**Hand-over after the customer visit: robotic lawn mower without a boundary wire**

The customer is a consumer garden brand. It will sell the mower under its own name and wants us to develop and build it, 20,000 a year. Its buyers have lawns of up to 1,200 m², want all of it mown at least every second day, and refuse to bury a wire. The mower has to find its own way.

What they need:
- A mown strip at least 180 mm wide. The owner sets the cutting height by hand, from 35 mm or lower to 60 mm or higher.
- Slopes of 20 degrees, on uneven ground with roots, stones and molehills.
- An 18 V supply, with 300 W at peak for cutting heavy growth.
- One adult carries it in one hand: 16.5 kg at most.
- It lives outdoors all season in sun, rain and clippings, and gets hosed down: IP66.
- It must pass IEC 60335-2-107. A bystander must be able to stop it from above, and it must notice being lifted or meeting an obstacle.
- The owner changes blades and battery with hand tools.

The brand's docking station is already in the shops and stays as it is. Its roofed bay takes a machine 620 mm long, 460 mm wide and 340 mm high. Two charging prongs point at the mower's nose, 137 mm apart and 128.5 mm above the ground. Each needs an opening of 50 x 30 mm and springs outward against two faces about 45 mm apart. The dock gives 21.4 V and 2 A.

For the designer: we are a contract maker of powered household and garden goods. We have a toolroom, plastics and rubber processing, sheet, tube and wire work, machining, electronics and final assembly. Our regular suppliers cover castings, forgings, powder metal, extrusions, finishing, motors, bearings and battery packs.

The designer's answer:

**What the lawn asks of the machine**

I plan for 14.9 kg, or 146 N. On 20 degrees the slope pulls back with 146 × sin 20° = 50 N. Soft turf adds perhaps 14 N. Two driven wheels of 205 mm then need 64 / 2 × 0.1025 = 3.3 N m each. The lawn's size sets speed and width: 0.7 m/s with a 210 mm strip covers about 530 m² an hour before overlap.

**Fitting under the dock's roof**

Two studded wheels at the rear drive and steer, and two casters carry the nose 316 mm ahead. Four driven wheels would climb better. But two more gear motors of 0.8 kg each bring the mass to 16.5 kg, which uses up the limit, and they scrub the turf in every turn.

The cutter sits between the axles and the battery behind it, between the rear wheels. Stacking the pack on the cutting motor would shorten the mower. The motor's top reaches 192 mm when the cutter rises. Adding 73 for the pack, about 10 for covers and 78 for handle and hand room gives about 353 mm, over the bay's 340.

A sealed tub and lid hold the main electronics. The shell with its carrying handle is a separate cover, so weather and styling stay apart from sealing.

**A cutter that survives stones**

A rigid steel bar of 210 x 30 x 2 mm stores about 16 J at 2,800 rpm. Five small blades that swing freely on a disc store about 1 J each and fold back when they hit something. Each weighs 3.2 g and pulls outward with 0.0032 × 0.087 × 293² = 24 N, which bends the core of its M4 shoulder screw by 24 × 2.4 / 3.0 = 19 MPa, little for stainless steel. What a stone does to screw, brass insert and disc is to be tested.

The motor drives the disc directly: 0.5 N m rated, 1 N m at peak. The peak comes below 2,800 rpm, where 1 × 293 = 293 W would leave too little of 300 W for losses. It stands in a die-cast aluminium cup with fins in the disc's draught, because a closed plastic housing would hold its heat. A guard bowl reaches 4.8 mm below the blades, and its ramped rim lifts the cutter over humps.

**Setting the height, and letting it float**

Setting the height at the wheels means moving 146 N at four places. Lifting only the cutter moves about 19 N (estimate). A knob turns a helical cam through two equal gears; half a turn raises the cutter 40 mm, from 30 to 70. The ideal torque is 19 × 0.040 / π = 0.24 N m. The ramp rises at 26 degrees and would run back, so a 16-tooth collar locks the knob in steps of 5 mm. The owner pushes it down 5 mm to turn it. The cutter only rests on the cam, so it can ride up a further 15 mm even at the highest setting.

It slides on two 8 mm rods, 133 mm apart. A hump lifts the bowl's rim about 120 mm off centre. Plain 45 mm sleeves jam beyond 45 / (2 × 0.3) = 75 mm at a dirty friction of 0.3, so I use ball bushings. The wheels' peak push is 2 × 7 / 0.1025 = 137 N. If it all lands on the middle of the bowl's front at full lift, each rod bends under 99 N × 58 mm, about 115 MPa, which is modest for hardened steel. The push also tips each bushing with 68.5 N × 127 mm = 8.7 N m. Before release that must be compared with its maker's moment rating; if it is too much, each rod must be longer and carry two bushings set apart.

**Wheel drives**

A 42 mm, 40 W motor gives 0.095 N m at 4,000 rpm, far too little for direct drive. A 60:1 planetary gearbox brings it to 4.5 N m rated at 65 rpm and 7 at peak, against the 3.3 needed.

The 12 mm stainless axle has its own two 6001 bearings, so wheel knocks bypass the gearbox. With 49 N on a wheel, a threefold shock, and at most 50 N sideways at the tread from mowing across the slope, the outer bearing sees (147 × 34 + 50 × 102.5) / 14 = 723 N, and the axle bends at about 47 MPa. Its driving stub, 7.9 mm across flats, sees at most 72 MPa in torsion at peak. A sintered stainless hub spreads the torque into the plastic rim through a 22 mm hexagon.

**Casters that report a lift**

One bent stainless rod of 7.94 mm is both swivel stem and axle. If the whole nose load, about 49 N, lands on one caster at three times its weight, the rod sees 147 × 34.4 / 49 = 103 MPa. The stem drops 8 mm when the nose is lifted and takes a magnet away from a switch above a closed tower. The handle stands behind the rear axle, so pulling it raises the rear while the casters stay loaded and the disc runs. So does lifting by the rear bar, which is fixed to the tub. The bar must move to the shell, and the shell needs sprung mounts and a switch that opens when it is pulled up; their force has to be worked out.

**The nose**

A moulded band slides back 6 mm on five mounts and swings 1.2 degrees each way. Two springs resist with about 13 N, rising to 22. A magnet at each rear corner tells which side was struck. Above the band, two sockets hold U-shaped bronze contacts, nickel plated, for the dock's prongs.

**Keeping a hose out**

The lid presses a 3.5 mm silicone cord into a 2.7 mm groove, a squeeze of 23%. Lip seals close the axles, spindle and knob, and a rubber bellows closes the tub round the moving cup. Lift, bumper and stop key all work by magnets through closed walls, so none of these switches needs a hole. A membrane vent evens out pressure.

**Power, navigation and leads**

Fifteen 18650 cells, five in series and three in parallel, give 18 V and 7.5 Ah. Satellite positioning, a stereo camera and the wheel motors' Hall sensors, which serve as encoders, replace the wire. The red stop key has two magnets and two switches. Either one drops the motor relay and shorts all three motors' windings without the controller.

The cutting motor may draw 300 W. Held to 17 A it would get only 255 W once the pack is down to 15 V, so it is wound for 15 V and takes up to 20 A. Its turns are fewer and thicker, so its copper gets no hotter. Three pins of its plug share each phase, with 6.7 A a pin against the 8.5 allowed; two would carry 10 A each. The 8.5 holds for few loaded pins, so the maker's figure for nine side by side has to be checked.

With the wheels' 2 × 4.5 A the motors would then draw 29 A. The electronics add about 1 A, which leaves no margin in a fuse and battery socket made for 30. So while the disc draws over 17 A, the controller holds each wheel to 3 A, and the motors draw 20 + 2 × 3 = 26 A. A wheel still gets 7 × 3 / 4.5 = 4.7 N m, against the 3.3 needed.

Motor leads run straight to the main board. The cutter's lead has a loop for its lift. Most sensor and signal leads follow the tub's walls. Four sealed M8 connectors with 3, 4, 6 and 8 ways serve the parts outside, so none can be swapped. Leads to lid and shell are 150 mm longer, so each cover lifts far enough to unplug.

**Making 20,000 a year**

The volume pays for steel moulds, so plastics carry most of the shape, with draft and rounded inside corners.
- Shell and wheel covers are ASA, for the sun.
- Tub, lid, bumper and rims are PBT-GF30, which takes up little water, so grooves and seats keep their size.
- Side, axle and rear guards are PP-GF30.
- The cup and axle housings are die-cast A380, with the bearing, seal and bushing seats, some screw holes and a few threads machined.
- Blades are stamped and hardened, 100,000 a year.

**Assembly and service**

The tub comes first, then wheel drives, heat sink, computer and sensors. The cutter's motor goes in, in its cup, with rods, cam and bellows, followed by the main board, seal and lid. Stop key, sockets, shell, knob, bumper, casters and rear bar follow. Battery, guards, wheels, bowl and disc go on last.

For a new blade the owner undoes one screw with a 3 mm hexagon key. The battery sits behind six hatch screws and plugs in as it slides up.

**Check against the brief**

- Bay: met, about 557 x 416 x 304 mm in 620 x 460 x 340.
- Mass: not shown yet. 14.9 kg is planned against 16.5; the pieces have to be weighed, with the shell's new mounts and switch.
- Mown strip: met, 210 mm against 180. Height: met, 30 to 70 mm against 35 to 60.
- Slope: torque is met with 4.5 N m against 3.3. Grip is to be tested: the rear wheels need a coefficient near 0.7, hard on wet grass. The tyres need deeper, narrower studs, proven on wet turf; they may mark the lawn.
- 1,200 m² every second day: missed along walls, where at least 103 mm stays uncut; elsewhere to be tested. If mowing draws 90 W, 135 Wh lasts 1.5 hours, and recharging takes at least 3.75.
- Supply: met, 18 V. Cutting power: met as power drawn by the motor, 300 W, which takes 17 A at 18 V and 300 / 15 = 20 A when the pack is down to 15 V; the blades get somewhat less.
- Dock: its sizes are met, with contact faces 44.8 mm apart; charging in it is to be tested.
- Finding its way, uneven ground, a season outdoors, IP66, IEC 60335-2-107, including the stop, lift and obstacle functions, and carrying by the handle: to be tested. Noticing a lift is missed at the handle and at the rear bar.
- Blades and battery by hand tool: met.

Weak spots, the first two still open:
- The bumper's springs absorb about 0.1 J, while the mower carries 3.7 J at full speed. The camera must slow it to about 0.12 m/s first, which is unproven; failing that, the bumper needs more travel and stiffer springs.
- The cutter is on the centre line, so at least 103 mm along a wall stays uncut. Buyers want all of it mown: will the brand accept trimming there by hand? If not, the cutter must move toward one side.
- The bowl's screws can be reached only with the disc off.

Open points, not yet in the model that follows:
- Shell switch, rear bar and studs: all three hold up its release.

design.py (build123d, millimetres) builds the pieces and their assembly, and ends with product, the parts list, where each made piece names the folder of its shop programs. Its other words: bodies: what moves as one, the first standing still; joins: how the copies of a body hold; joints: a tree, each at 0 in the pose drawn; stops: copies that meet at the end of a range; couples: gears, screws, belts and cables; followers: pushed along until they touch; rolls: how it runs on the floor; springs: their two ends; cables: drawn only; order: each copy with the way it comes from, and how far; show: about six seconds of the product at work; along: threaded on before the wire is fixed; slings: cloth or cord fast to two bodies; limbs: a latch, tab or flap that bends as part of its piece; yearly: how many are made in a year; spec: the ratings, loads, sizes and flows of such a product; drives: what moves each axis; tools: tool points with their payload; unit: two parts of one bought reducer or screw. Part 1 of 4:

FILE: design.py
"""Wire-free robot lawn mower. The nose points to -y; the origin is on the ground under the middle of the rear axle."""
import functools
import math
from itertools import accumulate

from build123d import *
from build123d.topology import SkipClean


ADD, CUT, KEEP = Mode.ADD, Mode.SUBTRACT, Mode.INTERSECT
SIDES = (1, -1)
WALL = 4  # large mouldings
DRAFT, PIN_DRAFT, SHUT_OFF = 1, 0.55, 4
GATE_ROOM = 0.7  # left beside a moulding for the vestige of its gate
COVE, RIB_COVE = 1.5, 1  # inside corners of the mouldings: between walls, and at the roots of ribs and bosses

# Shell: from nose to tail, the waist crease, the shoulder crease, the deck where it runs under the spine, and the skirt's draft
SHELL_ROWS = [
    ((0, -426, 162), (0, -417, 172), (0, -338, 193), 3),
    ((55, -421, 161), (50, -413, 171), (30, -338, 193), 3),
    ((100, -408, 159), (92, -400, 169.5), (52, -336, 192.5), 4),
    ((130, -393, 158), (112, -388, 168.5), (62, -332, 193), 4),
    ((150.5, -376, 158), (126, -373, 170), (66, -326, 194), 4.5),
    ((164, -353, 158), (136, -349, 175), (68, -315, 197), 5),
    ((172, -313, 157), (145, -308, 186), (68, -295, 204), 6),
    ((177, -255, 156), (151, -254, 198), (68, -250, 216), 6),
    ((179, -195, 155), (152, -198, 206), (68, -205, 226), 6),
    ((179, -157, 154), (152, -167, 209.5), (68, -180, 229), 6),
    ((177, -141, 154.5), (149, -153, 211), (68, -165, 230), 5),
    ((168, -131, 160), (141, -144, 213), (68, -153, 231), 3),
    ((150, -121, 171), (127, -135, 217), (68, -140, 231.5), 2),
    ((136, -108, 179), (113, -120, 220.5), (68, -125, 232), 2),
    ((130, -85, 182), (105, -95, 222), (68, -100, 232), 2),
    ((129, -40, 185), (103, -40, 222), (68, -45, 230), 2),
    ((131, 10, 189), (105, 10, 220), (66, 10, 225), 2),
    ((134, 48, 192), (105, 48, 215.5), (64, 35, 222), 2.5),
    ((127, 74, 193.5), (98, 66, 213.5), (58, 46, 221), 3),
    ((105, 91, 195), (82, 74, 214.5), (48, 51, 221), 3),
    ((60, 99, 197), (48, 78, 217), (28, 54, 222), 2.5),
    ((0, 101, 198), (0, 80, 218), (0, 55, 222), 2.5),
]
# Mouth and roof of the pockets that core out the handle's roots and the hood's cheeks from below
SHELL_POCKETS = [
    ([(60, -19, 219), (73, -19, 219), (78, 7, 219), (70, 9.1, 219), (60, 9.1, 219)],
     [(60.5, -18.5, 237.4), (66.5, -18.5, 237.4), (67.5, 6.5, 244.9), (66.5, 8.5, 245.5), (60.5, 8.5, 245.5)]),
    ([(76.5, -369.5, 172), (91.5, -369.5, 172), (87, -343.5, 172), (76.5, -343.5, 172)], [(79.8, -358, 191), (82, -358, 191), (80.2, -347, 203), (78.9, -347, 203)]),
]
CREASE_BLEND, SHELL_GATE = 3, (190, -180)
SHELL_RIBS = [((135, -130), (150, -108)), ((120, 62), (142, 68)), ((115, 73), (130, 92)), ((105, 82), (112, 104))]  # inside the skirt
# Spine: y, crown height, top edge (x, z), foot (x, z), blend of the top edge
SPINE_ROWS = [
    (-375, 253, (75, 248), (84, 180), 17), (-335, 253, (74, 248), (84, 191.5), 17), (-295, 253, (73, 248), (84, 201.5), 16),
    (-255, 253, (72.5, 248), (85, 211), 14), (-215, 252.5, (72, 248), (85, 220), 12), (-175, 251.5, (71, 247), (85, 225.5), 11),
    (-135, 250.5, (70, 246), (84, 227.5), 10), (-95, 249.5, (70, 245), (83, 227.5), 10), (-55, 248, (69, 243.5), (82, 227), 9),
    (-15, 245, (68, 241.5), (80, 224.5), 8), (22, 231.5, (66, 232), (77, 219), 7), (54, 221.5, (58, 219), (70, 208), 6),
]
SPINE_FLARE, DECK_SLOPE = 15, 0.24
HOOD_FRONT = [(-364, 260), (-356, 203, 30), (-361, 191, 15), (-378, 176)]  # side view, y and z
BEZEL_Y, BEZEL_SILL = -346, 201
BEZEL = [(0, 250.3, 0), (70.5, 246, 16), (76.5, BEZEL_SILL, 2)]
DISH_AT, DISH_TILT, DISH = (0, -357, 190), 12.5, (79, 41)
PAD_AT, PAD_TILT, PAD = (0, 32, 226.5), -1.5, (156, 56, 20)
HEM_Z, FRONT_HEM_Z, REAR_HEM_Z = 53, 103.5, 97
PORT_X, PORT_Z, PORT_W, PORT_H = 68.5, 128.5, 50, 30
LAMP_Z, LAMP_W, LAMP_H, NOSE_Y, NOSE_R = 150, 69, 9, -426.6, 310
PANEL_AT, PANEL_TILT, PANEL_W, PANEL_L = (0, -156, 246.8), -1.3, 120, 205
KNOB_Y, KNOB_D, KNOB_STEM_D, KNOB_TOP, KNOB_RIBS = -166, 67, 39, 284, 44
STOP_Y, STOP_W, STOP_L, STOP_TOP = -89, 67, 35, 261
STOP_OPENING = (STOP_W, STOP_L + 1, 11, 0, STOP_Y - 0.5)
KEY_Z, KEY_PITCH, KEY_SIZE, KEYPAD_W, KEYPAD_Z = 171.5, 19.2, 14.5, 80, (151, 183)
SIGNAL_X, SIGNAL_Y, SIGNAL_Z = (-28, 0, 28), 101.6, 191
BAR_W, BAR_Y, BAR_Z, BAR_DOOR, BAR_SEAMS = 170, (82, 115), (94, 150), (136, 137), (62, 130)
KEYPAD_AT, KEYPAD_TILT = (0, 102.2, KEY_Z), -87.5
LENS_X, LENS_Z = 36, 226

# Handle, from its root in the spine to its middle: inner and outer edge (x, z), y of its face, depth of the front wall, spread toward the rear
HANDLE_ROWS = [
    ((54, 216), (73, 216), -46, 56, 14), ((55, 228), (71, 228), -42, 52, 11), ((56, 238), (69.5, 238), -30, 41, 9), ((57.5, 244.5), (69, 244.5), -3, 18, 7.5),
    ((58, 251), (68.5, 251), 17, 8, 5.5), ((57.5, 261), (67.5, 262), 29.5, 4.6, 3.4), ((54.5, 274), (64, 276), 38, 3.8, 1.8), ((50, 284), (59.5, 289.5), 44, 3.5, 1),
    ((41, 290), (51, 297), 47.5, 3.4, 0.6), ((23, 293.5), (28, 302), 49.5, 3.4, 0.6), ((0, 294.5), (0, 304), 50.5, 3.4, 0.6),
]
GRIP_GATE = (0, 74.8, 302.3)
HANDLE_BACK, HANDLE_BOW, GRIP_RAKE = (76, 315), 165, 5  # the rear face is a parabola with this vertex (y, z); its inner edge lies further back

# Holes for the 3.9 and 2.9 mm screws that form their thread in plastics
PILOT, CLEAR, SMALL_PILOT, SMALL_CLEAR = 3.1, 4.3, 2.3, 3.2

# Drive wheels
AXLE_Z, WHEEL_D, TYRE_X, TREAD_R = 102.5, 205, (154.5, 201.5), 96
STUD_X, STUDS, TYRE_STRETCH = (162.5, 177.5, 192.5), 28, 2
RIM_R, RIM_WEB, RIM_KEYS, RIM_RIBS, LINER = 90, (174, 178), 8, 16, (152, 156)  # inside the wheel
RIM_END, TYRE_LIP, WHEEL_HUB = 194.5, (82, 0.2), (22, 28, 175.5)  # lip: radius, squeeze a side; hub: across flats, flange and its face
COVER_R, COVER_SCREW_R, COVER_SEAT, CAP_R, CAP_SEAT, CAP_CONE = 88, 58.5, 194, 50, 201, 0.6
# Wheel drive along x: motor, gearbox, two bearings 6001-2RS in H7 seats, lip seal 15 x 30 x 7
MOTOR_D, MOTOR_X, GEAR_RATIO, GEARBOX_FACE, GEARBOX_SCREW_R = 42, (58, 92), 60, 134, 22
PAD_X, HOUSING_D, EAR_X = 113.2, 60, 131
EARS = [(32, 22), (-32, 22), (-32, -22), (32, -22)]
AXLE_BEARINGS, BEARING_D, AXLE_SEAL_X, AXLE_SEAL_D, HOUSING_END = (140, 154), 28, 163, 30, 171
AXLE_D, AXLE_COLLAR, AXLE_ENDS, AXLE_FLATS = 12, (15, 162, 173), (125, 190.5), 10
AXLE_STUB, AXLE_GROOVE = (10, 7.9, 137), (11.5, 138.9, 140)  # diameter, flats, shoulder; DIN 471 12 x 1
GEARBOX_SOCKET = (10.06, 8.06)  # of the gearbox's output: diameter, flats
AXLE_THREAD_DEEP, HUB_END, AXLE_SEAT = 16, 191, 12.01  # the bearings sit on k6
SEAL_LEAD = (13.1, 2.6)  # lead-in of 20 degrees to DIN 3760: small diameter, length
MOTOR_HOLE, MOTOR_LEAD_D, MOTOR_OUTLET, EAR_SOCKET = 47, 4.4, (6, 25.6, 86), 4  # outlet of the lead: width, radius, x of its mouth
EAR_SOCKET_D, EAR_HOLE = 9, 4.5  # socket and screw hole of an ear leave room for the scatter between casting and moulding

# Casters
CASTER_X, CASTER_Y, CASTER_D, CASTER_W, TRAIL, CASTER_DROP = 103.5, -331, 75, 35, 15, 8
STEM_D, STEM_BEND, STEM_TOP, STEM_THREAD, STEM_ARM_Z, STEM_REACH, STEM_TIP = 7.94, 10, 132, 10, 85, -31, 21  # 5/16 inch rod
BUSH_BORE, BUSH_SCREWS, TOWER_ROOF, CASTER_SEAT = 8.1, [(-15, -8), (15, 7)], 138.2, 22.12  # the swivel inside the tub

# Tub and lid under the shell
TUB_FRONT, TUB_REAR = -366, 66
TUB_PLAN = [(108, TUB_FRONT, 14), (134, -335, 14), (134, -170, 14), (113, -135, 14), (113, TUB_REAR, 14)]
RIM_Z, NOSE_Z, CEILING_Z, REAR_Z = 146, 100, 120, 71
LID_SIDE = [(-380, 164), (-322, 164, 20), (-215, 203, 30), (80, 203)]
LID_TOP, STOP_DECK, STOP_FLANGE = 241, 231, 242
LID_DOME, LID_STEP_Y = (-61, 61, -316, -19, 12), -113  # over the lift; its roof steps down under the stop key
# The stop key swings on two pins behind it. Each of its two pegs carries a magnet in a closed well, beside a Hall switch.
STOP_ARM, STOP_ARM_W, STOP_PIN_Z, STOP_PIN_D, STOP_PIN_X, STOP_SWING, STOP_KEEPER = 59, 4, 235.5, 4, (16, 22.5), 5, (13, 237.7)
STOP_TAIL = (20, 2)  # length and fall of the slope that keeps the arms' tails clear of the shell
STOP_PEG_X, STOP_PEG_D, STOP_PEG_FOOT, STOP_MAGNET, STOP_WELL_Y, STOP_SENSOR_X, STOP_HALL_Z = 21, 13.6, 220, (10, 5), STOP_Y + 0.5, 34.2, 227.5
SEAL_D, SEAL_GAP, SEAL_GROOVE, RIM_FLANGE, LID_EAR_Z = 3.5, 2.7, (-2.4, 1.9), 3.5, 149.5  # the cord is squeezed 23% and fills 83% of its groove
LID_SCREWS = [((12, -373.5), (12, -364)), ((126.7, -355.3), (119.5, -349.3)), ((141.5, -305), (132, -305)), ((141.5, -232), (132, -232)),
              ((122, -128), (112, -130)), ((120.5, -62), (111, -62)), ((120.5, 48), (111, 48)), ((56, 73.5), (56, 64))]  # screw, and where its web meets the wall
SHELL_SCREWS = [(30, -386, 149), (149, -208, 174), (95, 81, 174)]  # x, y and the foot of the shell's boss
SHELL_BOSS_TOPS = [(182, (0, -0.2, 1)), (202.5, (0.7, -0.1, 1)), (203, (0.3, 0.7, 1))]  # where each ends in the wall, and how that faces
# M8 sockets to IEC 61076-2-104: place, and the direction of the angled plug. They have 3, 6, 4 and 8 ways, so no plug fits another's socket.
LID_PLUGS = {"charger": (46, -334, 164, 0), "camera": (0, -334, 164, 0), "lamp": (-40, -334, 164, 180), "keys": (-38, 0, 203, 90)}
LID_PLUG_TAIL, LID_PLUG_ARM, LID_PLUG_HOLE, VENT_HOLE, VENT_AT = -11, (22, 17.5), 8.3, 12.3, (-80, -70, 203)  # arm: reach, height of its axis
WELL, WELL_TOP, TRAY_TOP = (-51, 51, -32, 30, 5), 152, 75
HATCH, HATCH_SCREWS, GASKET = (-70, 70, -47, 45, 6), [(0, -41.5), (63.5, -41), (63.5, 39), (0, 39.5)], 1.6
HATCH_WINDOW, HOUSING_GASKET, GASKET_SHEET, BATTERY_PAD = (WELL[0] - 1, WELL[1] + 1, WELL[2] - 1, WELL[3] + 1, 6), (HOUSING_D + 1, 53), 2, (94, 54, 6)
GASKET_W, LIMITER_D = 4, 7.6  # screws clamp on limiters that leave the gaskets 20% squeeze
FLOOR_RIBS = [((86, -277), (86, -58)), *(((86, y), (132, y)) for y in (-275.5, -237, -196)), ((86, -140), (113.5, -140)), ((86, -100), (111, -100))]
BULKHEADS = [((53, -27), (110.5, -27)), ((53, 26), (110.5, 26)), ((22, 32), (22, 64))]
COMB_PITCH, COMB_TEETH, COMB_TIP = 19, 9, 57
NOSE_PAN, SOUNDER_AT, BOARD_RESTS = (70, -343, -297, 1.5), (-99, -269), [(68, -27), (68, 26)]
SINK, SINK_SCREWS, SINK_WINDOW = (-36, 36, -348, -299, 6), [(29, -341), (29, -306)], (-22, 22, -336, -310, 4)
AXLE_GUARD = [(72, -34, 3), (88, -49, 3), (151, -49, 0), (151, 65, 0), (94, 65, 0), (94, 42, 3), (72, 19, 3)]
AXLE_GUARD_SCREWS, TROUGH, TROUGH_Z, AXLE_GUARD_RIBS = [(102, -41), (90, -30), (92, 29), (102, 52)], (132, 151, -49, 65), 45, 7
SIDE_GUARD = [(146, -204, 2), (189, -204, 2), (189, -146, 14), (176, -129, 14), (159, -122, 3), (146, -122, 2)]
SIDE_GUARD_Z = HEM_Z - 0.8  # the guards seat on their turrets, clear of the shell's hem
GUARD_TURRETS = [((168, -184), (153, -166)), ((153, -166), (131, -172)), ((158, -143), (122, -154))]
BAR_TURRETS, BAR_SCREW, BAR_SCREW_Z = [(-36, 86), (0, 86), (36, 86)], (60, 99), 131

# Bumper
BUMPER_Z, BUMPER_TRAVEL, BUMPER_YAW, BUMPER_END = (51.5, 99.7), 6, 1.2, -249
BUMPER_NOSE = [(0, -460, 346), (169, -403.3, 72)]
BUMPER_RIBS, RIB_PITCH, FIRST_RIB_Y = [(176.3, 185.5), (181, 190), (184.5, 193), (187, 195.5), (189, 197.5)], 22.8, -350.5  # x of root and crest
# Its mounts, springs and magnets, and the inner ends of the charging sockets
MOUNTS = [((0, -392), (0, -364)), ((117, -382), (106, -364)), ((142, -263), (132, -263))]
BUMPER_SCREWS, BUMPER_SCREW_Z, BUMPER_MAGNET = [(45, -419), (135, -395), (170, -272)], 80, (118, -257, 119.4)
MOUNT_D, MOUNT_SLEEVE, MOUNT_WASHER, BUFFER_D = 25, 8, 1.5, 16
BUMPER_SPRING_Z, BUMPER_SPRING_Y = 90, (-420.5, -384)
SOCKET_Y, CONTACT_Y, SOCKET_SCREWS = (-412.9, -382), -372.5, [(PORT_X - 16, -352), (PORT_X + 16, -352)]
SOCKET_SLANT = 14  # the mouth follows the nose
CONTACT_T, CONTACT_H, CONTACT_W, CONTACT_LEG, CONTACT_R = 0.61, 24, 46, 35, 2

# Cutting unit, as it stands at the lowest height of 30 mm
DISC_Y, CUT_D, CUT_Z, BLADES = -176, 210, 30, 5
BLADE_L, BLADE_W, BLADE_T, BLADE_HOLE, BLADE_TIP, BLADE_BEVEL, BLADE_LAND, BLADE_CORNER = 35, 18, 0.76, 6.2, 23, 20, 0.1, 0.6
BLADE_R = math.sqrt((CUT_D / 2) ** 2 - (BLADE_W / 2) ** 2) - BLADE_TIP
FIRST_BLADE, DISC_R, DISC_CROWN, DISC_HOLE_R, HUB_SCREW_R = -8, 92, 44, 47, 11
INSERT_RELIEF = 1.4
PIVOT_D, PIVOT_L, PIVOT_HEAD, PIVOT_THREAD, PIVOT_KEY = 6, 1.4, (10, 2.6), 7, (3, 2)
HUB_D, HUB_Z, HUB_SPIGOT, SPINDLE_D, HUB_GRUB_Z = 31, (47, 60), (10, 44.5), 8, 54.5
SPINDLE_END, HUB_HOLE = 48, 4.5  # the hub is drawn against the shaft's end by a screw
BOOT_END, TIE = 112, (85.8, 88.4, 7.6)  # where the bellows ends on the cup; bore, outside and width of its tie
BOWL, BOWL_Z, BOWL_SCREW_R = [(121, -117, 100), (121, 116, 62)], (25, 58), 35.5
BOWL_THREAD, BOWL_TAP_DRILL = 9.5, (3.3, 12.5)  # M4 in the cup: depth of the thread; diameter and depth of its drill
# The guard's outside and inside, as height and growth of its outline. The rim reaches 4.8 below the blades, and its ramp lifts the deck over humps.
BOWL_OUTSIDE = [(BOWL_Z[0], -1.5), (30, 3.5), (32, 3.46), (32, 2.4), (29.4, 0.3), (29.4, -0.3), (33.5, -0.6), (41, -2), (50, -8), (BOWL_Z[1], -24)]
BOWL_INSIDE = [(BOWL_Z[0], -3.9), (31, -4.1), (39.5, -6), (47, -12), (BOWL_Z[1] - WALL, -25.6)]
# Motor cup, guide rods, cam and its gears
CUP_R, CUP_FLOOR, CUP_RIM, CUP_SCREW_R, BLADE_MOTOR_D, BLADE_MOTOR_L = 42, (66, 69.5), 138.4, 19, 70, 58
GUIDES, GUIDE_D, SLEEVE_BORE, GUIDE_Z, SLEEVE_Z, DECK_TRAVEL = [(-46, 48), (46, -48)], 8, 15.03, (127.5, 237.5), (133, 178), 55  # about the spindle
GUIDE_END_ROOM = 0.8  # over the rods, so that the lid seats on the tub's rim first
CUP_SEAL_D, CUP_SEAL_Z = 16, 63  # one bore takes the lip seal and centres the motor
BUSHING_D, CUP_FINS, FINGER_R, FINGER_Z = 15, 8, 2.95, (134.4, 142)  # the seats take linear ball bushings LM8LUU
OPENING_R, FRAME_BASE, FRAME_SCREW_R, FRAME_SCREW_ANGLES = 64, (125.6, 128.8), 72, (0, 65, 115, 180, 245, 295)
BOOT_FLANGE, BOOT_BEAD, FRAME_RIB = 1.3, (1.2, 2.2), (3, 3.6)  # thickness of the bellows' flange; width and height of its sealing bead, and of the ribs over it
MODULE, TEETH, GEAR_Z, GEAR_DECK_Z = 2, 38, (200.5, 208), (197.2, 200.24)
CAM_Y, CAM_R, CAM_RISE, KNOB_TURN, KNOB_PUSH = KNOB_Y + MODULE * TEETH, (24, 27.5), 40, 180, 5
BRACKET_W, BRACKET_FOOT = 15, 118
GEAR_DECK, GEAR_BORE = [(22, -258, 6), (22, -113, 6), (54.5, -107, 6), (49, -53, 6)], 16.4
GEAR_POSTS, LOCK_TEETH, LOCK_R = [(48, -98), (40, -62), (14, -250)], 16, (17, 20)
PEG_TEETH, PEG_R, PEG_FOOT, PEG_TOP = 8, (5.5, 7.3), 254, 266
HOOK_X, HOOK_W, HOOK_BARB, HOOK_NECK = (13.3, 14.8), 8, 0.55, (261.6, 274)

# Boards, modules and springs
BOARD_T, BOARD_Z, BOARD_SCREWS = 1.6, 163, [(28, -29), (42, 6), (27, 27)]
BOARD = [(23, -20, 2), (23, -45, 2), (88, -45, 3), (88, 56, 3)]  # half its outline; the notch clears the battery's socket
# Headers with their plugs mated: width, depth and height. Each supply has a kind of its own, so no plug fits a header of another voltage.
PLUG_SIZES = {"Battery plug": (27.7, 8, 17.3), "Blade plug": (30.7, 8, 17.3), "Power plug": (21.7, 8, 17.3), "Charger plug": (7.4, 5.8, 9.8), "Vision plug": (12.4, 5.8, 9.8),
              "Signal plug": (9.9, 4.5, 8), "Sensor plug": (7, 4.3, 7.3), "Key plug": (9.5, 4.3, 7.3), "Stop plug": (10.8, 4.3, 7.3), "Rain plug": (7, 8, 22)}
PLUGS = {  # on the main board: kind, x, y, turn
    "battery": ("Battery plug", 0, -2, 180), "blade motor": ("Blade plug", -1.5, 49, 180), "left motor": ("Power plug", 54, 49, 180), "right motor": ("Power plug", -54, 49, 180),
    "charger": ("Charger plug", 77, -38, 0), "vision": ("Vision plug", -76, -38, 0), "radio": ("Signal plug", 63, -38, 0), "receiver": ("Signal plug", -60, -38, 0),
    "left lift": ("Sensor plug", 81, 8, 90), "right lift": ("Sensor plug", -81, 8, 90), "left bumper": ("Sensor plug", 81, 19, 90), "right bumper": ("Sensor plug", -81, 19, 90),
    "stop": ("Stop plug", -42, -39, 0), "keys": ("Key plug", -56, 7, 0),
}
# The Hall switches close by 12 mT and open by 6. Each is closed at rest, so a lost plug, core or magnet reads as tripped.
# Stop key: 15 mT at rest, 6 after 3.1 of its 5 mm, 2 pressed; bumper: 15 at rest, 6 after 2.6 mm, 1 struck; caster: 14 on the ground, 3.5 dropped.
BUMPER_SENSOR_Y = -262.5
HALL_BOARD, HALL_REACH, HALL_PLUG, HALL_Z = (-21.5, 2.8, -6, 6, 1.5), 16.55, 9.3, 124.4
KEY_BOARD, KEY_BOARD_BACK, SWITCH_H, KEY_SCREW_X, KEY_SCREW_Y, RAIN_LEAD = (-38, 38, -23.5, 19.5, 2), 7, 5.1, 24, 13, (-14, -15)
CAMERA_SCREW_X, CAMERA_BACK, LAMP_BACK = 14, 12, -418
COMPUTER_Z, COMPUTER_SCREWS = 113, [(44, -336), (44, -311)]
MODULE_Z, MODULE_SCREWS = 134, [(102, -237), (102, -187)]
BATTERY_AT, BATTERY_EARS, BATTERY_SOCKET_Z = (0, -26), [(15, -26), (-15, -26)], (163, 167)
SPINDLE_LEAD, SPINDLE_LEAD_D = (28, 133.5), 6.5  # the spindle's lead: its direction and height
# Outside, wire and fitted length of each spring
SPRINGS = {"bumper": (10, 0.9, BUMPER_SPRING_Y[1] - BUMPER_SPRING_Y[0]), "knob": (10.5, 1.2, PEG_FOOT - GEAR_Z[0] - 6), "stop": (14, 1.1, STOP_TOP - 2.5 - STOP_DECK)}
WINDINGS = {"bumper": (10, 45), "knob": (10, 53), "stop": (5, 35)}  # active coils, free length
AXLE_PLACES = [Location((0, 0, AXLE_Z), (0, side * 90, 0)) * Rot(0, 0, 90) for side in SIDES]

# ---------------------------------------------------------------- features that the pieces share

FRONT = Plane(origin=(0, 0, 0), x_dir=(-1, 0, 0), z_dir=(0, 1, 0))  # sketches seen from behind: (-x, z), heights are y
SIDE = Plane.YZ  # sketches of (y, z), heights are x


def tan(degrees):
    return math.tan(math.radians(degrees))


def polar(radius, degrees):
    return radius * math.cos(math.radians(degrees)), radius * math.sin(math.radians(degrees))


def circle(radius, count, first=0):
    return [polar(radius, first + k * 360 / count) for k in range(count)]


def rect(x0, x1, y0, y1, r=0):
    return [(x0, y0, r), (x1, y0, r), (x1, y1, r), (x0, y1, r)]


def oblong(width, length, r=0, x=0, y=0):
    return rect(x - width / 2, x + width / 2, y - length / 2, y + length / 2, r)


def both(half):
    """Points at +x, followed by their mirror images."""
    return [*half, *((-p[0], *p[1:]) for p in reversed(half) if p[0])]


def outline(corners, grow=0.0, z=0.0):
    """A closed wire through corners (x, y, radius), moved outward by grow."""
    points = [Vector(c[0], c[1], z) for c in corners]
    sense = math.copysign(1, sum(a.cross(b).Z for a, b in zip(points, points[1:] + points[:1])))
    turns = []
    for k, point in enumerate(points):
        come, go = (point - points[k - 1]).normalized(), (points[(k + 1) % len(points)] - point).normalized()
        out = Vector(come.Y + go.Y, -come.X - go.X) * (sense / (1 + come.dot(go)))
        corner, convex = point + out * grow, math.copysign(1, come.cross(go).Z) * sense
        if len(corners[k]) < 3 or not corners[k][2]:
            turns.append((corner, None, corner))
            continue
        radius = max(corners[k][2] + convex * grow, 0.3)
        reach = radius * math.sqrt(out.dot(out) - 1)
        turns.append((corner - come * reach, corner - out.normalized() * convex * radius * (out.length - 1), corner + go * reach))
    edges = []
    for (start, middle, end), following in zip(turns, turns[1:] + turns[:1]):
        edges += [Edge.make_three_point_arc(start, middle, end)] if middle is not None else []
        edges.append(Edge.make_line(end, following[0]))
    return Wire(edges)


class Prism(BasePartObject):
    """An outline at z0, extruded to z1; it narrows on its way by the draft."""

    def __init__(self, corners, z0, z1, draft=DRAFT, grow=0.0, on=Plane.XY, mode=ADD):
        foot = outline(corners, grow, z0)
        if draft:
            solid = Solid.make_loft([foot, outline(corners, grow - abs(z1 - z0) * tan(draft), z1)], ruled=True)
        else:
            solid = Solid.extrude(Face(foot), (0, 0, z1 - z0))
        super().__init__(solid.moved(on.location), mode=mode)


class Pocket(BasePartObject):
    """Cuts a prism from its mouth at z0 to its floor at z1, which is rounded into the walls."""

    def __init__(self, corners, z0, z1, radius=COVE, draft=DRAFT, grow=0.0):
        room = Prism(corners, z0, z1, draft, grow, mode=Mode.PRIVATE)
        super().__init__(room.fillet(radius, within(room.edges(), z=(z1, z1))), mode=CUT)


class Turned(BasePartObject):
    """A profile of corners (r, z, radius), revolved about z."""

    def __init__(self, profile, on=Plane.XY, mode=ADD):
        super().__init__(Solid.revolve(Face(outline(profile)).moved(Plane.XZ.location), 360, Axis.Z).moved(on.location), mode=mode)


class Post(Turned):
    """A round post or hole, d across at z0, that narrows toward z1 by the draft; lead is a chamfer that widens it at z0."""

    def __init__(self, d, z0, z1, draft=0.6, lead=0.0, on=Plane.XY, mode=ADD):
        mouth = [(d / 2 + lead, z0), (d / 2, z0 + math.copysign(lead, z1 - z0))] if lead else [(d / 2, z0)]
        super().__init__([(0, z0), *mouth, (d / 2 - (abs(z1 - z0) - lead) * tan(draft), z1), (0, z1)], on, mode)


def strip(a, b, width):
    """The outline of a rib from a to b."""
    a, b = Vector(*a), Vector(*b)
    across = (b - a).normalized().cross(Vector(0, 0, width / 2))
    return [(p.X, p.Y) for p in (a + across, b + across, b - across, a - across)]


def tilted(origin, degrees):
    """A level plane, turned about x."""
    return Plane(origin=origin, x_dir=(1, 0, 0), z_dir=(0, *polar(1, 90 + degrees)))


class Flatted(BasePartObject):
    """A round of diameter d at z0 with two flats along x, which lie across apart; it narrows toward z1 by the draft."""

    def __init__(self, d, across, z0, z1, draft=0.5, mode=ADD):
        ends = []
        for z, less in ((z0, 0), (z1, abs(z1 - z0) * tan(draft))):
            r, y = d / 2 - less, across / 2 - less
            x = math.sqrt(r * r - y * y)
            ends.append(Wire([edge for s in SIDES for edge in (Edge.make_three_point_arc((s * x, -s * y, z), (s * r, 0, z), (s * x, s * y, z)),
                                                               Edge.make_line((s * x, s * y, z), (-s * x, s * y, z)))]))
        super().__init__(Solid.make_loft(ends, ruled=True), mode=mode)


def hexagon(across):
    return [polar(across / math.sqrt(3), 60 * k) for k in range(6)]


def toothed(count, radii):
    """The outline of a spline."""
    pitch, (root, tip) = 360 / count, radii
    return [polar(r, (k + a) * pitch) for k in range(count) for r, a in ((root, -0.28), (tip, -0.2), (tip, 0.2), (root, 0.28))]


def peg():
    """The spline of knob and cam; one tooth is left out, so each goes on one way only."""
    return toothed(PEG_TEETH, PEG_R)[3:] + toothed(PEG_TEETH, PEG_R)[:1]


def sharp_edges(part, sense):
    """The edges at which two faces meet in a ridge (1) or in a notch (-1)."""
    edges, first_sides = ShapeList(), {}
    for face in part.faces():
        for edge in face.edges().filter_by(lambda edge: edge.length > 0.01):
            normal = face.normal_at(edge @ 0.5)
            if normal.cross(first_sides.setdefault(edge, normal)).dot(edge % 0.5) * sense > 0.6:
                edges.append(edge)
    return edges


def inside_corners(part):
    return sharp_edges(part, -1)


def outside_corners(part):
    return sharp_edges(part, 1)


def within(edges, x=(-500, 500), y=(-500, 500), z=(-500, 500)):
    """The edges that lie wholly inside these bounds."""
    return ShapeList(edge for edge in edges if all(low - 0.01 < at < high + 0.01 for t in (0, 0.5, 1) for at, (low, high) in zip(edge @ t, (x, y, z))))


def boss_roots(part, *levels):
    """The circles in which free-standing bosses meet the floors at these levels."""
    circles = inside_corners(part).filter_by(lambda edge: edge.is_closed)
    return ShapeList(edge for z in levels for edge in within(circles, z=(z, z)))


def screw_well(mouth, seat):
    """A tube that sinks a screw's head from the face at mouth; its floor bears at seat."""
    floor = seat - math.copysign(2.5, seat - mouth)
    Post(13.6, mouth + math.copysign(1, seat - mouth), seat)
    Post(9, mouth, floor, mode=CUT)
    Post(CLEAR, floor, seat, 0, mode=CUT)


def screw_boss(foot, top, deep, small=False):
    """A boss that stands on foot, cored from its top for a thread-forming screw."""
    Post(6.6 if small else 8.6, foot, top)
    Post(SMALL_PILOT if small else PILOT, top, top - math.copysign(deep, top - foot), PIN_DRAFT, 0.4, mode=CUT)


def hall_fences(foot):
    """Two lugs that clock a Hall board at its sensor's end; the board lies on z = 0."""
    for side in SIDES:
        Prism(oblong(4, 2, 0, -3, side * (HALL_BOARD[3] + 1.08)), foot, BOARD_T + 0.4, 2)


# ---------------------------------------------------------------- shell, handle and what sits in them

PANEL_PLANE = tilted(PANEL_AT, PANEL_TILT)
PAD_PLANE = tilted(PAD_AT, PAD_TILT)


def shell_body(wall):
    """Skirt, chamfer band and deck, lofted through rings; with a wall, the room inside."""
    creases = [[Vector(*p) for p in both([row[k] for row in SHELL_ROWS])] for k in range(3)]
    drafts = [row[3] for row in SHELL_ROWS + SHELL_ROWS[-2:0:-1]]
    count = len(drafts)
    steps = [(creases[0][i] + creases[1][i] - creases[0][i - 1] - creases[1][i - 1]).length for i in [*range(1, count), 0]]
    along = [0, *accumulate(steps)]

    def ring(points):
        return Edge.make_spline(points, periodic=True, parameters=along)

    curves, profiles, floor = [ring(points).geom_adaptor() for points in creases], [], HEM_Z - 8 - wall
    for i, (waist, shoulder, deck) in enumerate(zip(*creases)):
        runs = [Vector(curve.DN(along[i], 1)) for curve in curves]
        outward = Vector(runs[0].Y, -runs[0].X).normalized()
        hem = Vector(waist.X, waist.Y, floor) + outward * (waist.Z - floor) * tan(drafts[i])
        ways = [(b - a).normalized() for a, b in ((hem, waist), (waist, shoulder), (shoulder, deck))]
        profile = [hem - outward * wall]
        for k, corner in enumerate((waist, shoulder)):
            below, above = (runs[k].cross(way).normalized() for way in ways[k:k + 2])
            corner -= (below + above) * (wall / (1 + below.dot(above)))
            profile += [corner - ways[k] * CREASE_BLEND, corner + (ways[k + 1] - ways[k]) * (CREASE_BLEND / 4), corner + ways[k + 1] * CREASE_BLEND]
        profiles.append([*profile, deck - Vector(0, 0, wall), Vector(deck.X * 0.7, deck.Y * 0.7 - 42, 175)])
    rings = [Wire([ring(list(points))]) for points in zip(*profiles)]
    bands = [(0, 2), (1, 4), (3, 5), (4, 7), (6, 8), (7, 9)]
    faces = [face for a, b in bands for face in Shell.make_loft(rings[a:b], ruled=b - a == 2).faces()]
    return Solid(Shell([Face(rings[0]), *faces, Face(rings[-1])])).fix()


def spine_section(y, crown, edge, foot, blend, wall):
    top, edge, foot = Vector(0, y, crown - wall), Vector(edge[0], y, edge[1]), Vector(foot[0], y, foot[1])
    across, down, away = Vector(1, 0, (edge.Z - crown) * 1.7 / edge.X).normalized(), (foot - edge).normalized(), Vector(1, 0, -DECK_SLOPE - 0.15).normalized()
    edge, foot = (p - Vector(-a.Z - b.Z, 0, a.X + b.X) * (wall / (1 + a.dot(b))) for p, a, b in ((edge, across, down), (foot, down, away)))
    side = (foot - edge).length
    blends = [(edge - across * (blend - wall / 2), edge, edge + down * min(blend * 1.3 - wall / 2, side * 0.45)),
              (foot - down * min(SPINE_FLARE, side * 0.45), foot, foot + away * SPINE_FLARE)]
    sole = Vector(foot.X, y, 150 - wall)
    half = [Edge.make_bezier(*blends[0]), Edge.make_line(blends[0][2], blends[1][0]), Edge.make_bezier(*blends[1]), Edge.make_line(blends[1][2], sole)]
    other = lambda p: Vector(-p.X, p.Y, p.Z)
    roof = Edge.make_bezier(other(blends[0][0]), top * 2 - Vector(0, y, blends[0][0].Z), blends[0][0])
    return Wire([roof, *half, Edge.make_line(sole, other(sole)), *(e.mirror(Plane.YZ) for e in reversed(half))])


def ahead_of_hood(back=0.0):
    """All that lies in front of the hood's face."""
    return Prism([*HOOD_FRONT, (-400, HOOD_FRONT[-1][1]), (-400, HOOD_FRONT[0][1])], -110, 110, 0, back, SIDE, Mode.PRIVATE)


def camera_pocket():
    """The recess under the hood; its sill slopes down to the dish."""
    wider = [(0, BEZEL[0][1] + 0.4, 0), (BEZEL[1][0] + 1, BEZEL[1][1] + 0.4, BEZEL[1][2]), (BEZEL[2][0] + 3, BEZEL_SILL - 23, BEZEL[2][2])]
    return Solid.make_loft([outline(both(corners), 0, y).moved(FRONT.location) for corners, y in ((BEZEL, BEZEL_Y), (wider, BEZEL_Y - 26))], ruled=True)


def handle_back(z):
    return max(HANDLE_BACK[0] - (HANDLE_BACK[1] - z) ** 2 / HANDLE_BOW, 30)


def handle_loft(section, first=0):
    """A loft along the arch. Its sections lie in planes along y, and are measured outward from the inner edge."""
    rows, wires = HANDLE_ROWS[first:], []
    for side, (inner, outer, face, depth, spread) in [*((1, row) for row in rows), *((-1, row) for row in rows[-2::-1])]:
        inner, outer = (Vector(side * x, 0, z) for x, z in (inner, outer))
        plane = Plane(origin=inner, x_dir=outer - inner, z_dir=(outer - inner).cross(Vector(0, 1, 0)))
        front, back = (face, face + 0.4 * (outer.Z - inner.Z)), (handle_back(inner.Z), handle_back(outer.Z))
        wires.append(outline(section((outer - inner).length, front, back, depth, spread)).moved(plane.location))
    return Solid.make_loft(wires)


def handle_section(width, front, back, depth, spread):
    """Front wall and outer wall, which belong to the shell."""
    corner = width - 3.1 + spread * depth / (back[1] - front[1])
    return [(0, front[0]), (width, front[1], 4), (width + spread, back[1], 1.2), (width + spread - 2.4, back[1]),
            (corner, front[1] + depth, 1), (0.3 + depth / 40, front[0] + depth)]


def grip_section(width, front, back, depth, spread):
    """Inner wall and rear wall, which close the arch."""
    start, heel = front[0] + depth - 1.2, back[0] + GRIP_RAKE
    return [(1 + depth / 40, start), (3 + depth / 40, start), (3.3 + depth / 40, heel - 4.4, 1), (width + spread - 2.2, back[1] - 3.4),
            (width + spread - 2.1, back[1] - 0.6), (0.3, heel - 0.6, 1.8), (-0.8, heel - 3.6)]


@functools.cache
def shell_skin(wall=0.0):
    """The shell as one solid; with a wall, the room inside it."""
    with BuildPart() as spine:
        add(Solid.make_loft([spine_section(*row, wall) for row in SPINE_ROWS]))
        if wall:
            face = [(BEZEL_Y + wall + 0.4, 260), (BEZEL_Y + wall - 0.6, BEZEL_SILL - wall * 0.6), (-357, 189 - wall), (-358, 140), (-400, 140), (-400, 260)]
            Prism(face, -110, 110, 0, on=SIDE, mode=CUT)
        else:
            add([ahead_of_hood(), camera_pocket()], mode=CUT)
            Prism(rect(-400, -372, 140, 183), -110, 110, 0, on=SIDE, mode=CUT)
    dish = tilted(DISH_AT, DISH_TILT)
    with BuildPart() as skin:
        add(shell_body(wall))
        add(spine.part)
        for below, spread in ((12, 27), (5.4, 10), (2.6, 4.5), (0.7, 0), (0, -5)):
            with BuildSketch(dish.offset(-below - wall)):
                Ellipse(DISH[0] + spread - wall / 4, DISH[1] + spread - wall / 4)
        loft()
        Prism(oblong(*PAD), -12 - wall, -wall, 56, 17 - wall / 3, PAD_PLANE)
        Prism(oblong(*PAD), -9 - wall, -60, 0, 1, PAD_PLANE)
        if not wall:
            add(handle_loft(handle_section))
    return skin.part


def shell_notches():
    """What is cut from the hem: over the bumper, behind the side skirts and over the axle housings."""
    front = [(-480, 30), (-222, 30), (-226, HEM_Z + 1), (-232, HEM_Z + 5), (-239, FRONT_HEM_Z, 10), (-480, FRONT_HEM_Z)]
    rear = [(-126, 30), (-122, REAR_HEM_Z, 10), (-46, REAR_HEM_Z, 6), (-42, 137, 16), (42, 137, 16), (46, REAR_HEM_Z, 6), (150, REAR_HEM_Z), (150, 30)]
    with BuildPart() as notches:
        Prism(rect(-480, 150, 20, HEM_Z), -240, 240, 0, on=SIDE)
        for profile in (front, rear):
            Prism(profile, -240, 240, 0, on=SIDE)
    return notches.part


def tail_notch():
    """Over the rear bar, and behind the keypad."""
    tail = [(BAR_W / 2 + 2, 80), (BAR_W / 2 + 0.6, BAR_Z[1] + 0.6, 21), (KEYPAD_W / 2 - 1, BAR_Z[1] + 0.6), (KEYPAD_W / 2 - 1.5, KEYPAD_Z[1] - 1.5, 5)]
    return Prism(both(tail), 70, 150, 0, on=FRONT, mode=Mode.PRIVATE)


def nose_openings():
    """Two charging ports, the lamp's slot and the window behind the camera bezel."""
    with BuildPart() as openings:
        for side in SIDES:
            Prism(oblong(PORT_W, PORT_H, 7, side * PORT_X, PORT_Z), -434, -400, grow=0.3, on=FRONT)
        Prism(oblong(LAMP_W, LAMP_H, 4.3, 0, LAMP_Z), -434, -412, grow=0.2, on=FRONT)
        Prism(rect(-60, 60, 208, 241, 8), BEZEL_Y - 2, BEZEL_Y + WALL + 2, on=FRONT)
    return openings.part


def signal_slots():
    with BuildPart() as slots:
        for x in SIGNAL_X:
            Prism(oblong(4.8, 11.4, 2, x, SIGNAL_Z), 106, 93, 0.5, 0.05, FRONT)
    return slots.part


def shell_boss(x, y, foot, top, facing):
    with BuildPart() as boss:
        with Locations((x, y)):
            Post(8.6, foot, top + 8, -0.6)
            Post(PILOT + 0.1, foot, top - 1.8, PIN_DRAFT, 0.4, mode=CUT)
        split(bisect_by=Plane((x, y, top), z_dir=facing), keep=Keep.BOTTOM)
    return boss.part


def hollowed(skin, room):
    """The wall between a skin and the room inside it, open below."""
    (outer_floor, *outer), (inner_floor, *inner) = (solid.faces().sort_by(Axis.Z) for solid in (skin, room))
    hem = Shell.make_loft([outer_floor.outer_wire(), inner_floor.outer_wire()], ruled=True)
    return Solid(Shell([*outer, *inner, *hem.faces()]))

def make_shell():
    bosses = [shell_boss(*screw, *top) for screw, top in zip(SHELL_SCREWS, SHELL_BOSS_TOPS)]
    pockets = [Solid.make_loft([Wire.make_polygon(corners) for corners in ends], ruled=True) for ends in SHELL_POCKETS]
    with BuildPart() as ribs:
        add([Prism(strip(*rib, 1.5), LID_EAR_Z + 5, 230, -0.5, mode=Mode.PRIVATE) for rib in mirrored(SHELL_RIBS)])
        add(shell_body(WALL / 2), mode=KEEP)
    with BuildPart() as shell:
        add(hollowed(shell_skin(), shell_skin(WALL)))
        add(shell_notches() + tail_notch(), mode=CUT)
        add([nose_openings(), signal_slots()], mode=CUT)
        # seat of the top panel, and the openings for knob and stop key
        Prism(oblong(PANEL_W, PANEL_L, 13), 0, -2.8, 4, 1.5, PANEL_PLANE)
        Prism(oblong(70, PANEL_L), 1.5, -2, 4, 2.4, PANEL_PLANE)
        Prism(oblong(PANEL_W, PANEL_L, 13), 12, 0, 2, 0.8, PANEL_PLANE, CUT)
        with Locations((0, KNOB_Y)):
            Post(KNOB_STEM_D + 2, 256, 238, mode=CUT)
        Prism(oblong(*STOP_OPENING), 256, 236, grow=0.9, mode=CUT)
        for side in SIDES:  # fills the gutter between the handle's root and the rear pad
            Prism([(side * x, y) for x, y in ((72.6, -24), (77.6, -24), (80.6, -8), (72.6, -8))], -3.7, 0.15, 0, on=PAD_PLANE)
        add([*pockets, *(pocket.mirror(Plane.YZ) for pocket in pockets)], mode=CUT)
        Prism(oblong(3, 11, 0, SHELL_GATE[0] - 1.5, SHELL_GATE[1]), HEM_Z, HEM_Z + 3.2)  # gate pad
        x, y, z = GRIP_GATE
        Prism(oblong(5, 2 * GATE_ROOM + 1, 0, x, z - 0.5), y - 1.5, y + 2, -3, on=FRONT, mode=CUT)  # clears the gate of the handle's grip
        add([*bosses, *(boss.mirror(Plane.YZ) for boss in bosses)])  # for the screws from the tub
        with SkipClean():
            add(ribs.part, clean=False)
    return shell.part


def make_handle_grip():
    with BuildPart() as grip:
        add(handle_loft(grip_section))
        add(shell_skin(), mode=CUT)
    return grip.part


def make_top_panel():
    knob_y, stop_y, crown = KNOB_Y - PANEL_AT[1], STOP_OPENING[4] - PANEL_AT[1], 640
    with BuildPart() as panel:
        Prism(oblong(PANEL_W, PANEL_L, 13), 0, 6)
        with Locations((0, 0, 4.2 - crown)):
            Cylinder(crown, PANEL_L + 20, rotation=(90, 0, 0), mode=KEEP)
        Prism(oblong(*STOP_OPENING[:4], stop_y), 6, -1, grow=0.9, mode=CUT)
        with Locations((0, knob_y)):
            Post(KNOB_STEM_D + 2, 6, -1, mode=CUT)
            # height scale: a half circle, with ticks at 30, 50 and 70 mm
            with BuildSketch(Plane.XY.offset(2.4)):
                with Locations((0, knob_y)):
                    Circle(43.6)
                    Circle(42.4, mode=CUT)
                    Rectangle(100, 50, align=(Align.CENTER, Align.MIN), mode=CUT)
                    with PolarLocations(45, 3, 180, 270):
                        Rectangle(5, 1.2)
        extrude(amount=3, mode=CUT)
    return panel.part


def make_knob():
    r, stem, top = KNOB_D / 2 - 1, KNOB_STEM_D / 2, KNOB_TOP - 5
    with BuildPart() as knob:
        Turned([(0, PEG_TOP + 2.5), (9.7, PEG_TOP + 2.5), (9.9, 265, COVE), (r - 4.2, 265, COVE), (r - 2.6, 268), (r - 2.3, top), (r, top), (r - 0.2, 266.5), (r - 3.5, 262),
                (stem, 262, RIB_COVE), (stem - 0.2, LID_TOP + KNOB_PUSH), (stem - 2.3, LID_TOP + KNOB_PUSH), (stem - 2.5, 262, RIB_COVE), (9.9, 262, COVE), (9.8, PEG_FOOT), (0, PEG_FOOT)])
        with PolarLocations(r, KNOB_RIBS):
            Prism([(-1, -1.5), (1, -0.9), (1, 0.9), (-1, 1.5)], top, 267, 0.6)
        Prism(peg(), PEG_FOOT, PEG_TOP, 0.5, 0.12, mode=CUT)
        with PolarLocations(0, 2):  # slots for the cap's hooks
            Prism(rect(HOOK_X[0] - 1, HOOK_X[1] + 0.05, -HOOK_W / 2 - 0.2, HOOK_W / 2 + 0.2), 262, 265, -1, mode=CUT)
        Post(CLEAR, PEG_TOP, PEG_TOP + 3, 0, mode=CUT)
    return knob.part


def make_knob_cap():
    r, seat, root, (inner, outer), (low, high) = KNOB_D / 2 - 1, KNOB_TOP - 5, KNOB_TOP - 2, HOOK_X, HOOK_NECK
    crest = outer + HOOK_BARB
    with BuildPart() as cap:
        with PolarLocations(0, 2):  # two hooks with sloping barbs: the cap prises off to bare the knob's screw
            Prism([(inner - 0.15, root), (crest + 0.15, root), (crest + 0.02, high), (outer, high - 1.5), (outer, low + 0.35), (crest, low), (outer - 0.4, low - 2.6),
                   (inner + 0.1, low - 2.6)], -HOOK_W, HOOK_W, 0, on=Plane.XZ)
        Prism(oblong(40, HOOK_W), root, low - 3, 0.6, mode=KEEP)
        Turned([(0, KNOB_TOP), (r - 5, KNOB_TOP - 0.3), (r, seat + 0.7), (r, seat), (r - 2.4, seat), (r - 2.5, seat - 3),
                (r - 4.3, seat - 3), (r - 4.5, seat + 1), (r - 6, KNOB_TOP - 2.6), (0, KNOB_TOP - 2.4)])
        Prism(rect(-26, -20, -0.7, 0.7), KNOB_TOP + 1, KNOB_TOP - 0.7, 3, mode=CUT)  # pointer
    return cap.part


def make_stop_key():
    plan, roof, edge, (tip, root) = oblong(STOP_W, STOP_L, 11), STOP_TOP - 2.5, STOP_L / 2 + 3, STOP_PIN_X
    tail, back, (slope, fall) = STOP_ARM + 3, STOP_FLANGE - 1.2, STOP_TAIL
    with BuildPart() as key:
        Prism(plan, STOP_FLANGE, STOP_TOP, 1.5, 0.2)
        fillet(key.edges().group_by(Axis.Z)[-1], 2.5)
        Prism(plan, STOP_FLANGE, STOP_FLANGE - 2, grow=3)
        # two arms with their pins
        for side in SIDES:
            Prism(rect(side * root, side * (root + STOP_ARM_W), edge - 4.6, edge - 0.6), STOP_FLANGE - 1, STOP_PIN_Z, 0.6)
            Prism(rect(side * root, side * (root + STOP_ARM_W), edge - 2, tail), STOP_PIN_Z, back, 0.6)
            Post(STOP_PIN_D, side * tip, side * (root + 2.5), 0, on=Plane((0, STOP_ARM, STOP_PIN_Z), x_dir=(0, 1, 0), z_dir=(1, 0, 0)))
        Prism([(tail - slope, back), (tail, back - fall), (tail, back)], -STOP_W / 2, STOP_W / 2, 0, on=SIDE, mode=CUT)
        Pocket(plan, STOP_FLANGE - 2, roof, RIB_COVE, 1.5, -2.1)
        # seat of the spring, and two pegs that carry the magnets
        Post(11.4, roof + 0.5, roof - 4, 4)
        Post(7.6, roof - 4, roof, 2, mode=CUT)
        with Locations(*both([(STOP_PEG_X, 0)])):
            Post(STOP_PEG_D, roof + 0.5, STOP_PEG_FOOT)
            fillet(boss_roots(key.part, roof).filter_by(lambda edge: abs(edge.arc_center.X) > 1), RIB_COVE)
            Post(STOP_MAGNET[0] + 0.2, STOP_PEG_FOOT, STOP_PEG_FOOT + STOP_MAGNET[1], 0.7, mode=CUT)
            Post(9, STOP_PEG_FOOT, roof, mode=CUT)
    return key.part


def make_camera_bezel():
    """Built on its back face; z runs toward the rear."""
    with BuildPart() as bezel:
        Prism(both(BEZEL), 0, -2.5, grow=-0.4)
        with Locations(*both([(LENS_X, LENS_Z)])):
            Post(28, -2.5, -3.3, 20)
            Post(18, -3.3, -1, 20, mode=CUT)
            Post(19.1, 0, -1, 0, mode=CUT)
        Prism(rect(-59.7, 59.7, 208.3, 240.7, 7.7), 0, 2.8, 2)  # locates in the hood's window
        Prism(rect(-58, 58, 210, 239, 6), 2.8, 0, 2, mode=CUT)
        with Locations(*both([(CAMERA_SCREW_X, LENS_Z)])):
            Post(6.4, 0, CAMERA_BACK)
            Post(SMALL_PILOT, CAMERA_BACK, 0.5, PIN_DRAFT, 0.3, mode=CUT)
    return bezel.part


def make_lamp_lens():
    """Built on its back face; z runs toward the rear."""
    slot, depth = oblong(LAMP_W, LAMP_H, 4.3), LAMP_BACK - NOSE_Y
    with BuildPart() as hollow:
        Prism(slot, 0, -depth, grow=-1.8)
        with Locations((0, 0, NOSE_R - depth + 2.2)):
            Cylinder(NOSE_R, 30, rotation=(90, 0, 0), mode=KEEP)
    with BuildPart() as lens:
        Prism(slot, -1.8, -depth - 1, 0.5, -0.1)
        with Locations((0, 0, NOSE_R - depth)):
            Cylinder(NOSE_R, 30, rotation=(90, 0, 0), mode=KEEP)
        Prism(slot, 0, -1.8, grow=2)
        add(hollow.part, mode=CUT)
        fillet(within(inside_corners(lens.part), z=(-depth, -3)), RIB_COVE)
    return lens.part


def key_places():
    return [((k - 1.5) * KEY_PITCH, 0) for k in range(4)]


def make_keypad():
    """Built on the shell's skin, about the row of keys; z runs outward and y downward."""
    plan = [(-KEYPAD_W / 2, KEY_Z - KEYPAD_Z[1], 7), (KEYPAD_W / 2, KEY_Z - KEYPAD_Z[1], 7),
            (KEYPAD_W / 2, KEY_Z - KEYPAD_Z[0], 3), (-KEYPAD_W / 2, KEY_Z - KEYPAD_Z[0], 3)]
    with BuildPart() as pad:
        Prism(plan, 0, 1, DRAFT)
        Prism(plan, 1, 2.6, 22, -tan(DRAFT))
        Prism(oblong(KEYPAD_W - 3.4, 2, 0, 0, 18.5), 0, -KEY_BOARD_BACK)  # backs the board against a finger's push
        with Locations(*both([(KEY_SCREW_X, KEY_SCREW_Y)])):
            Post(6.4, 0, -KEY_BOARD_BACK)
            Post(SMALL_PILOT, -KEY_BOARD_BACK, 1.5, PIN_DRAFT, 0.3, mode=CUT)
        with Locations(*key_places()):
            Prism(oblong(KEY_SIZE, KEY_SIZE, 3), 0, 3, 0, 0.4, mode=CUT)
    return pad.part


def make_key_mat():
    with BuildPart() as mat:
        Prism(oblong(KEYPAD_W - 3.6, 19, 4), 0, -KEY_BOARD_BACK)
        with Locations(*key_places()):
            Prism(oblong(KEY_SIZE, KEY_SIZE, 3), 0, 3.4, 2)
            Prism(oblong(KEY_SIZE, KEY_SIZE, 3), -KEY_BOARD_BACK, -0.55, 1, 1.1, mode=CUT)
            Post(4, -0.55, SWITCH_H + 0.1 - KEY_BOARD_BACK)  # presses the switch
    return mat.part


def make_signal_lens():
    with BuildPart() as lens:
        Prism(oblong(4.6, 11.2, 2), -WALL - 1.4, 0, 0.6)
        Prism(oblong(6.6, 8.6, 2), -WALL - 1.4, -WALL - 2.45)
        Prism(oblong(2.2, 6, 1), -WALL - 2.45, -1.4, mode=CUT)  # room for its lamp, which slides in along the groove
        Prism(oblong(2.2, 12), -WALL - 2.45, -WALL - 1.6, mode=CUT)
    return lens.part


def bar_section(grow):
    half = [(BAR_W / 2, BAR_Z[0] - 6), (BAR_W / 2 - 1, BAR_Z[1], 20)]
    side = [(BAR_Y[0] - 9, BAR_Z[0] - 6), (BAR_Y[1], BAR_Z[0] - 6), (BAR_Y[1] - 1, BAR_Z[1] - 4), (BAR_Y[1] - 5, BAR_Z[1] + 0.5), (BAR_Y[0] - 9, BAR_Z[1] + 0.5)]
    with BuildPart() as section:
        Prism(both(half), BAR_Y[0] - 9, BAR_Y[1] + 5, 0, grow, FRONT)
        Prism(side, -100, 100, 0, grow, SIDE, KEEP)
    return section.part


def bar_door(grow=0.0):
    return both([(BAR_DOOR[0] / 2 + 0.7 + grow, BAR_Z[0] + 2), (BAR_DOOR[0] / 2 + grow, BAR_DOOR[1] + grow, 7)])


def behind_bar_front():
    """All behind the bar's open front, which leans back inside the shell"""
    foot, top = BAR_Z[0] + 3, BAR_Z[1] + 10
    return Prism([(BAR_Y[0], foot), (130, foot), (130, top), (BAR_Y[0] + (top - foot) * tan(SHUT_OFF), top)], -100, 100, 0, on=SIDE, mode=Mode.PRIVATE)


def make_rear_bar():
    with BuildPart() as bar:
        add(bar_section(0))
        add(behind_bar_front(), mode=KEEP)
        add(bar_section(-3), mode=CUT)
        fillet(inside_corners(bar.part), COVE)
        Prism(bar_door(), 105, 120, 0, on=FRONT, mode=CUT)
        with Locations(*both([BAR_SCREW])):
            Post(8.4, BAR_Z[1] - 2, BAR_SCREW_Z)
            Post(PILOT + 0.1, BAR_SCREW_Z, BAR_Z[1] - 3, PIN_DRAFT, 0.5, mode=CUT)
        # seams of the two corners: over the top, down to the door, and across from the door
        x, z = BAR_SEAMS
        for side in SIDES:
            Prism(oblong(1.2, 40, 0, side * x, 100), BAR_Z[1] + 1, BAR_Z[1] - 0.7, 3, mode=CUT)
            Prism(oblong(1.4, 6, 0, side * x, BAR_Y[1] + 1.2), BAR_Z[1] + 1, BAR_DOOR[1] - 2, 0.5, mode=CUT)
            Prism([(BAR_Y[1] - 1.25, z), (BAR_Y[1] + 1, z), (BAR_Y[1] + 1, BAR_Z[1]), (BAR_Y[1] - 1.45, BAR_Z[1])], side * x, side * BAR_W, 0, on=SIDE, mode=CUT)
    return bar.part


def make_rear_bar_floor():
    top = BAR_Z[0] + 3
    with BuildPart() as floor:
        Prism(rect(-BAR_W / 2, BAR_W / 2, TUB_REAR + 1, BAR_Y[1], 2), top, BAR_Z[0])
        with BuildPart() as door:
            Prism(bar_door(-0.6), 105, 120, 0, on=FRONT)
            Prism(rect(-80, 80, BAR_Y[1] - 3.8, BAR_Y[1] - 0.1), top, BAR_Z[1], 0.8, mode=KEEP)
        with Locations(*both([BAR_SCREW])):
            screw_well(BAR_Z[0], BAR_SCREW_Z)
        fillet(within(inside_corners(floor.part), y=(TUB_REAR, BAR_Y[1] - 3), z=(top, top)), COVE)
        with Locations(*BAR_TURRETS):
            Post(CLEAR, top, BAR_Z[0], 0, mode=CUT)
        with Locations(*both([(73, 108)])):
            Post(3, top, BAR_Z[0], 0, mode=CUT)  # drains
    return floor.part


# ---------------------------------------------------------------- wheels; z of each piece is the distance from the mower's middle


def make_tyre():
    """Its inner lip is clamped between the rim and the wheel cover"""
    (inner, outer), (lip, squeeze) = TYRE_X, TYRE_LIP
    with BuildPart() as tyre:
        Turned([(RIM_R - TYRE_STRETCH, inner), (TREAD_R - 2, inner, 1), (TREAD_R + 1.6, (inner + outer) / 2, 140),
                (TREAD_R - 2, outer, 1.5), (COVER_R + 0.3, outer), (COVER_R + 0.3, outer - 4 + squeeze),
                (lip, outer - 4 + squeeze), (lip, RIM_END - squeeze), (RIM_R - TYRE_STRETCH - 0.4, RIM_END - squeeze)])
        with PolarLocations(0, STUDS, 180 / STUDS):
            add([Solid.make_loft([outline(oblong(11.9, 11.4, 0, 0, x), 0, TREAD_R - 3), outline(oblong(4.6, 7, 0, 0, x), 0, WHEEL_D / 2 - 0.03)],
                                 ruled=True).moved(SIDE.location) for x in STUD_X])
        with PolarLocations(RIM_R, RIM_KEYS, 90 / RIM_RIBS):
            Prism(rect(-4, 1.5, -2, 2), inner, RIM_END - 2, 0.5, mode=CUT)  # keyed to the rim
    return tyre.part


def make_rim():
    inner, outer, (across, flange, seat) = TYRE_X[0], RIM_END, WHEEL_HUB
    with BuildPart() as rim:
        Turned([(0, seat), (flange / 2 + 0.2, seat), (flange / 2 + 0.6, RIM_WEB[0]), (RIM_R - 3.9, RIM_WEB[0]),
                (RIM_R - 3.6, inner - 2.5), (TREAD_R - 3, inner - 2.5), (TREAD_R - 3.04, inner),
                (RIM_R, inner), (RIM_R - 0.45, outer), (RIM_R - 3.65, outer), (RIM_R - 3.9, RIM_WEB[1]), (16, RIM_WEB[1]), (15.7, HUB_END), (0, HUB_END)])
        for r, z in ((HOUSING_D / 2 + 3, LINER[1]), (COVER_SCREW_R - 1.5, LINER[1])):  # grass labyrinth and stiffening ring
            Turned([(r, RIM_WEB[0]), (r + 0.3, z), (r + 2.7, z), (r + 3, RIM_WEB[0])])
        with PolarLocations(0, RIM_RIBS, 180 / RIM_RIBS):
            Prism(rect(HOUSING_D / 2 + 4.5, RIM_R - 2, -1.5, 1.5), RIM_WEB[0], LINER[1] + 0.5, 0.6)
        with PolarLocations(0, RIM_RIBS):
            Prism(rect(14.5, RIM_R - 2, -1.4, 1.4), RIM_WEB[1], HUB_END - 1)
        with PolarLocations(COVER_SCREW_R, 4):
            Post(8.6, RIM_WEB[1], COVER_SEAT)
        corners = inside_corners(rim.part).filter_by(lambda edge: LINER[1] + 1 < (edge @ 0.5).Z < HUB_END - 2)
        fillet(corners - within(corners, z=(RIM_WEB[0], seat), x=(-flange, flange), y=(-flange, flange)), COVE)
        with PolarLocations(RIM_R, RIM_KEYS, 90 / RIM_RIBS):
            Prism(oblong(3, 4), inner, outer - 2.2, 0.5)
        with PolarLocations(COVER_SCREW_R, 4):
            Post(PILOT, COVER_SEAT, COVER_SEAT - 15, PIN_DRAFT, 0.4, mode=CUT)
        Prism(hexagon(across + 0.35), seat, HUB_END, 0.5, mode=CUT)
    return rim.part


def hub_section():
    return [(*corner, 1) for corner in hexagon(WHEEL_HUB[0])]
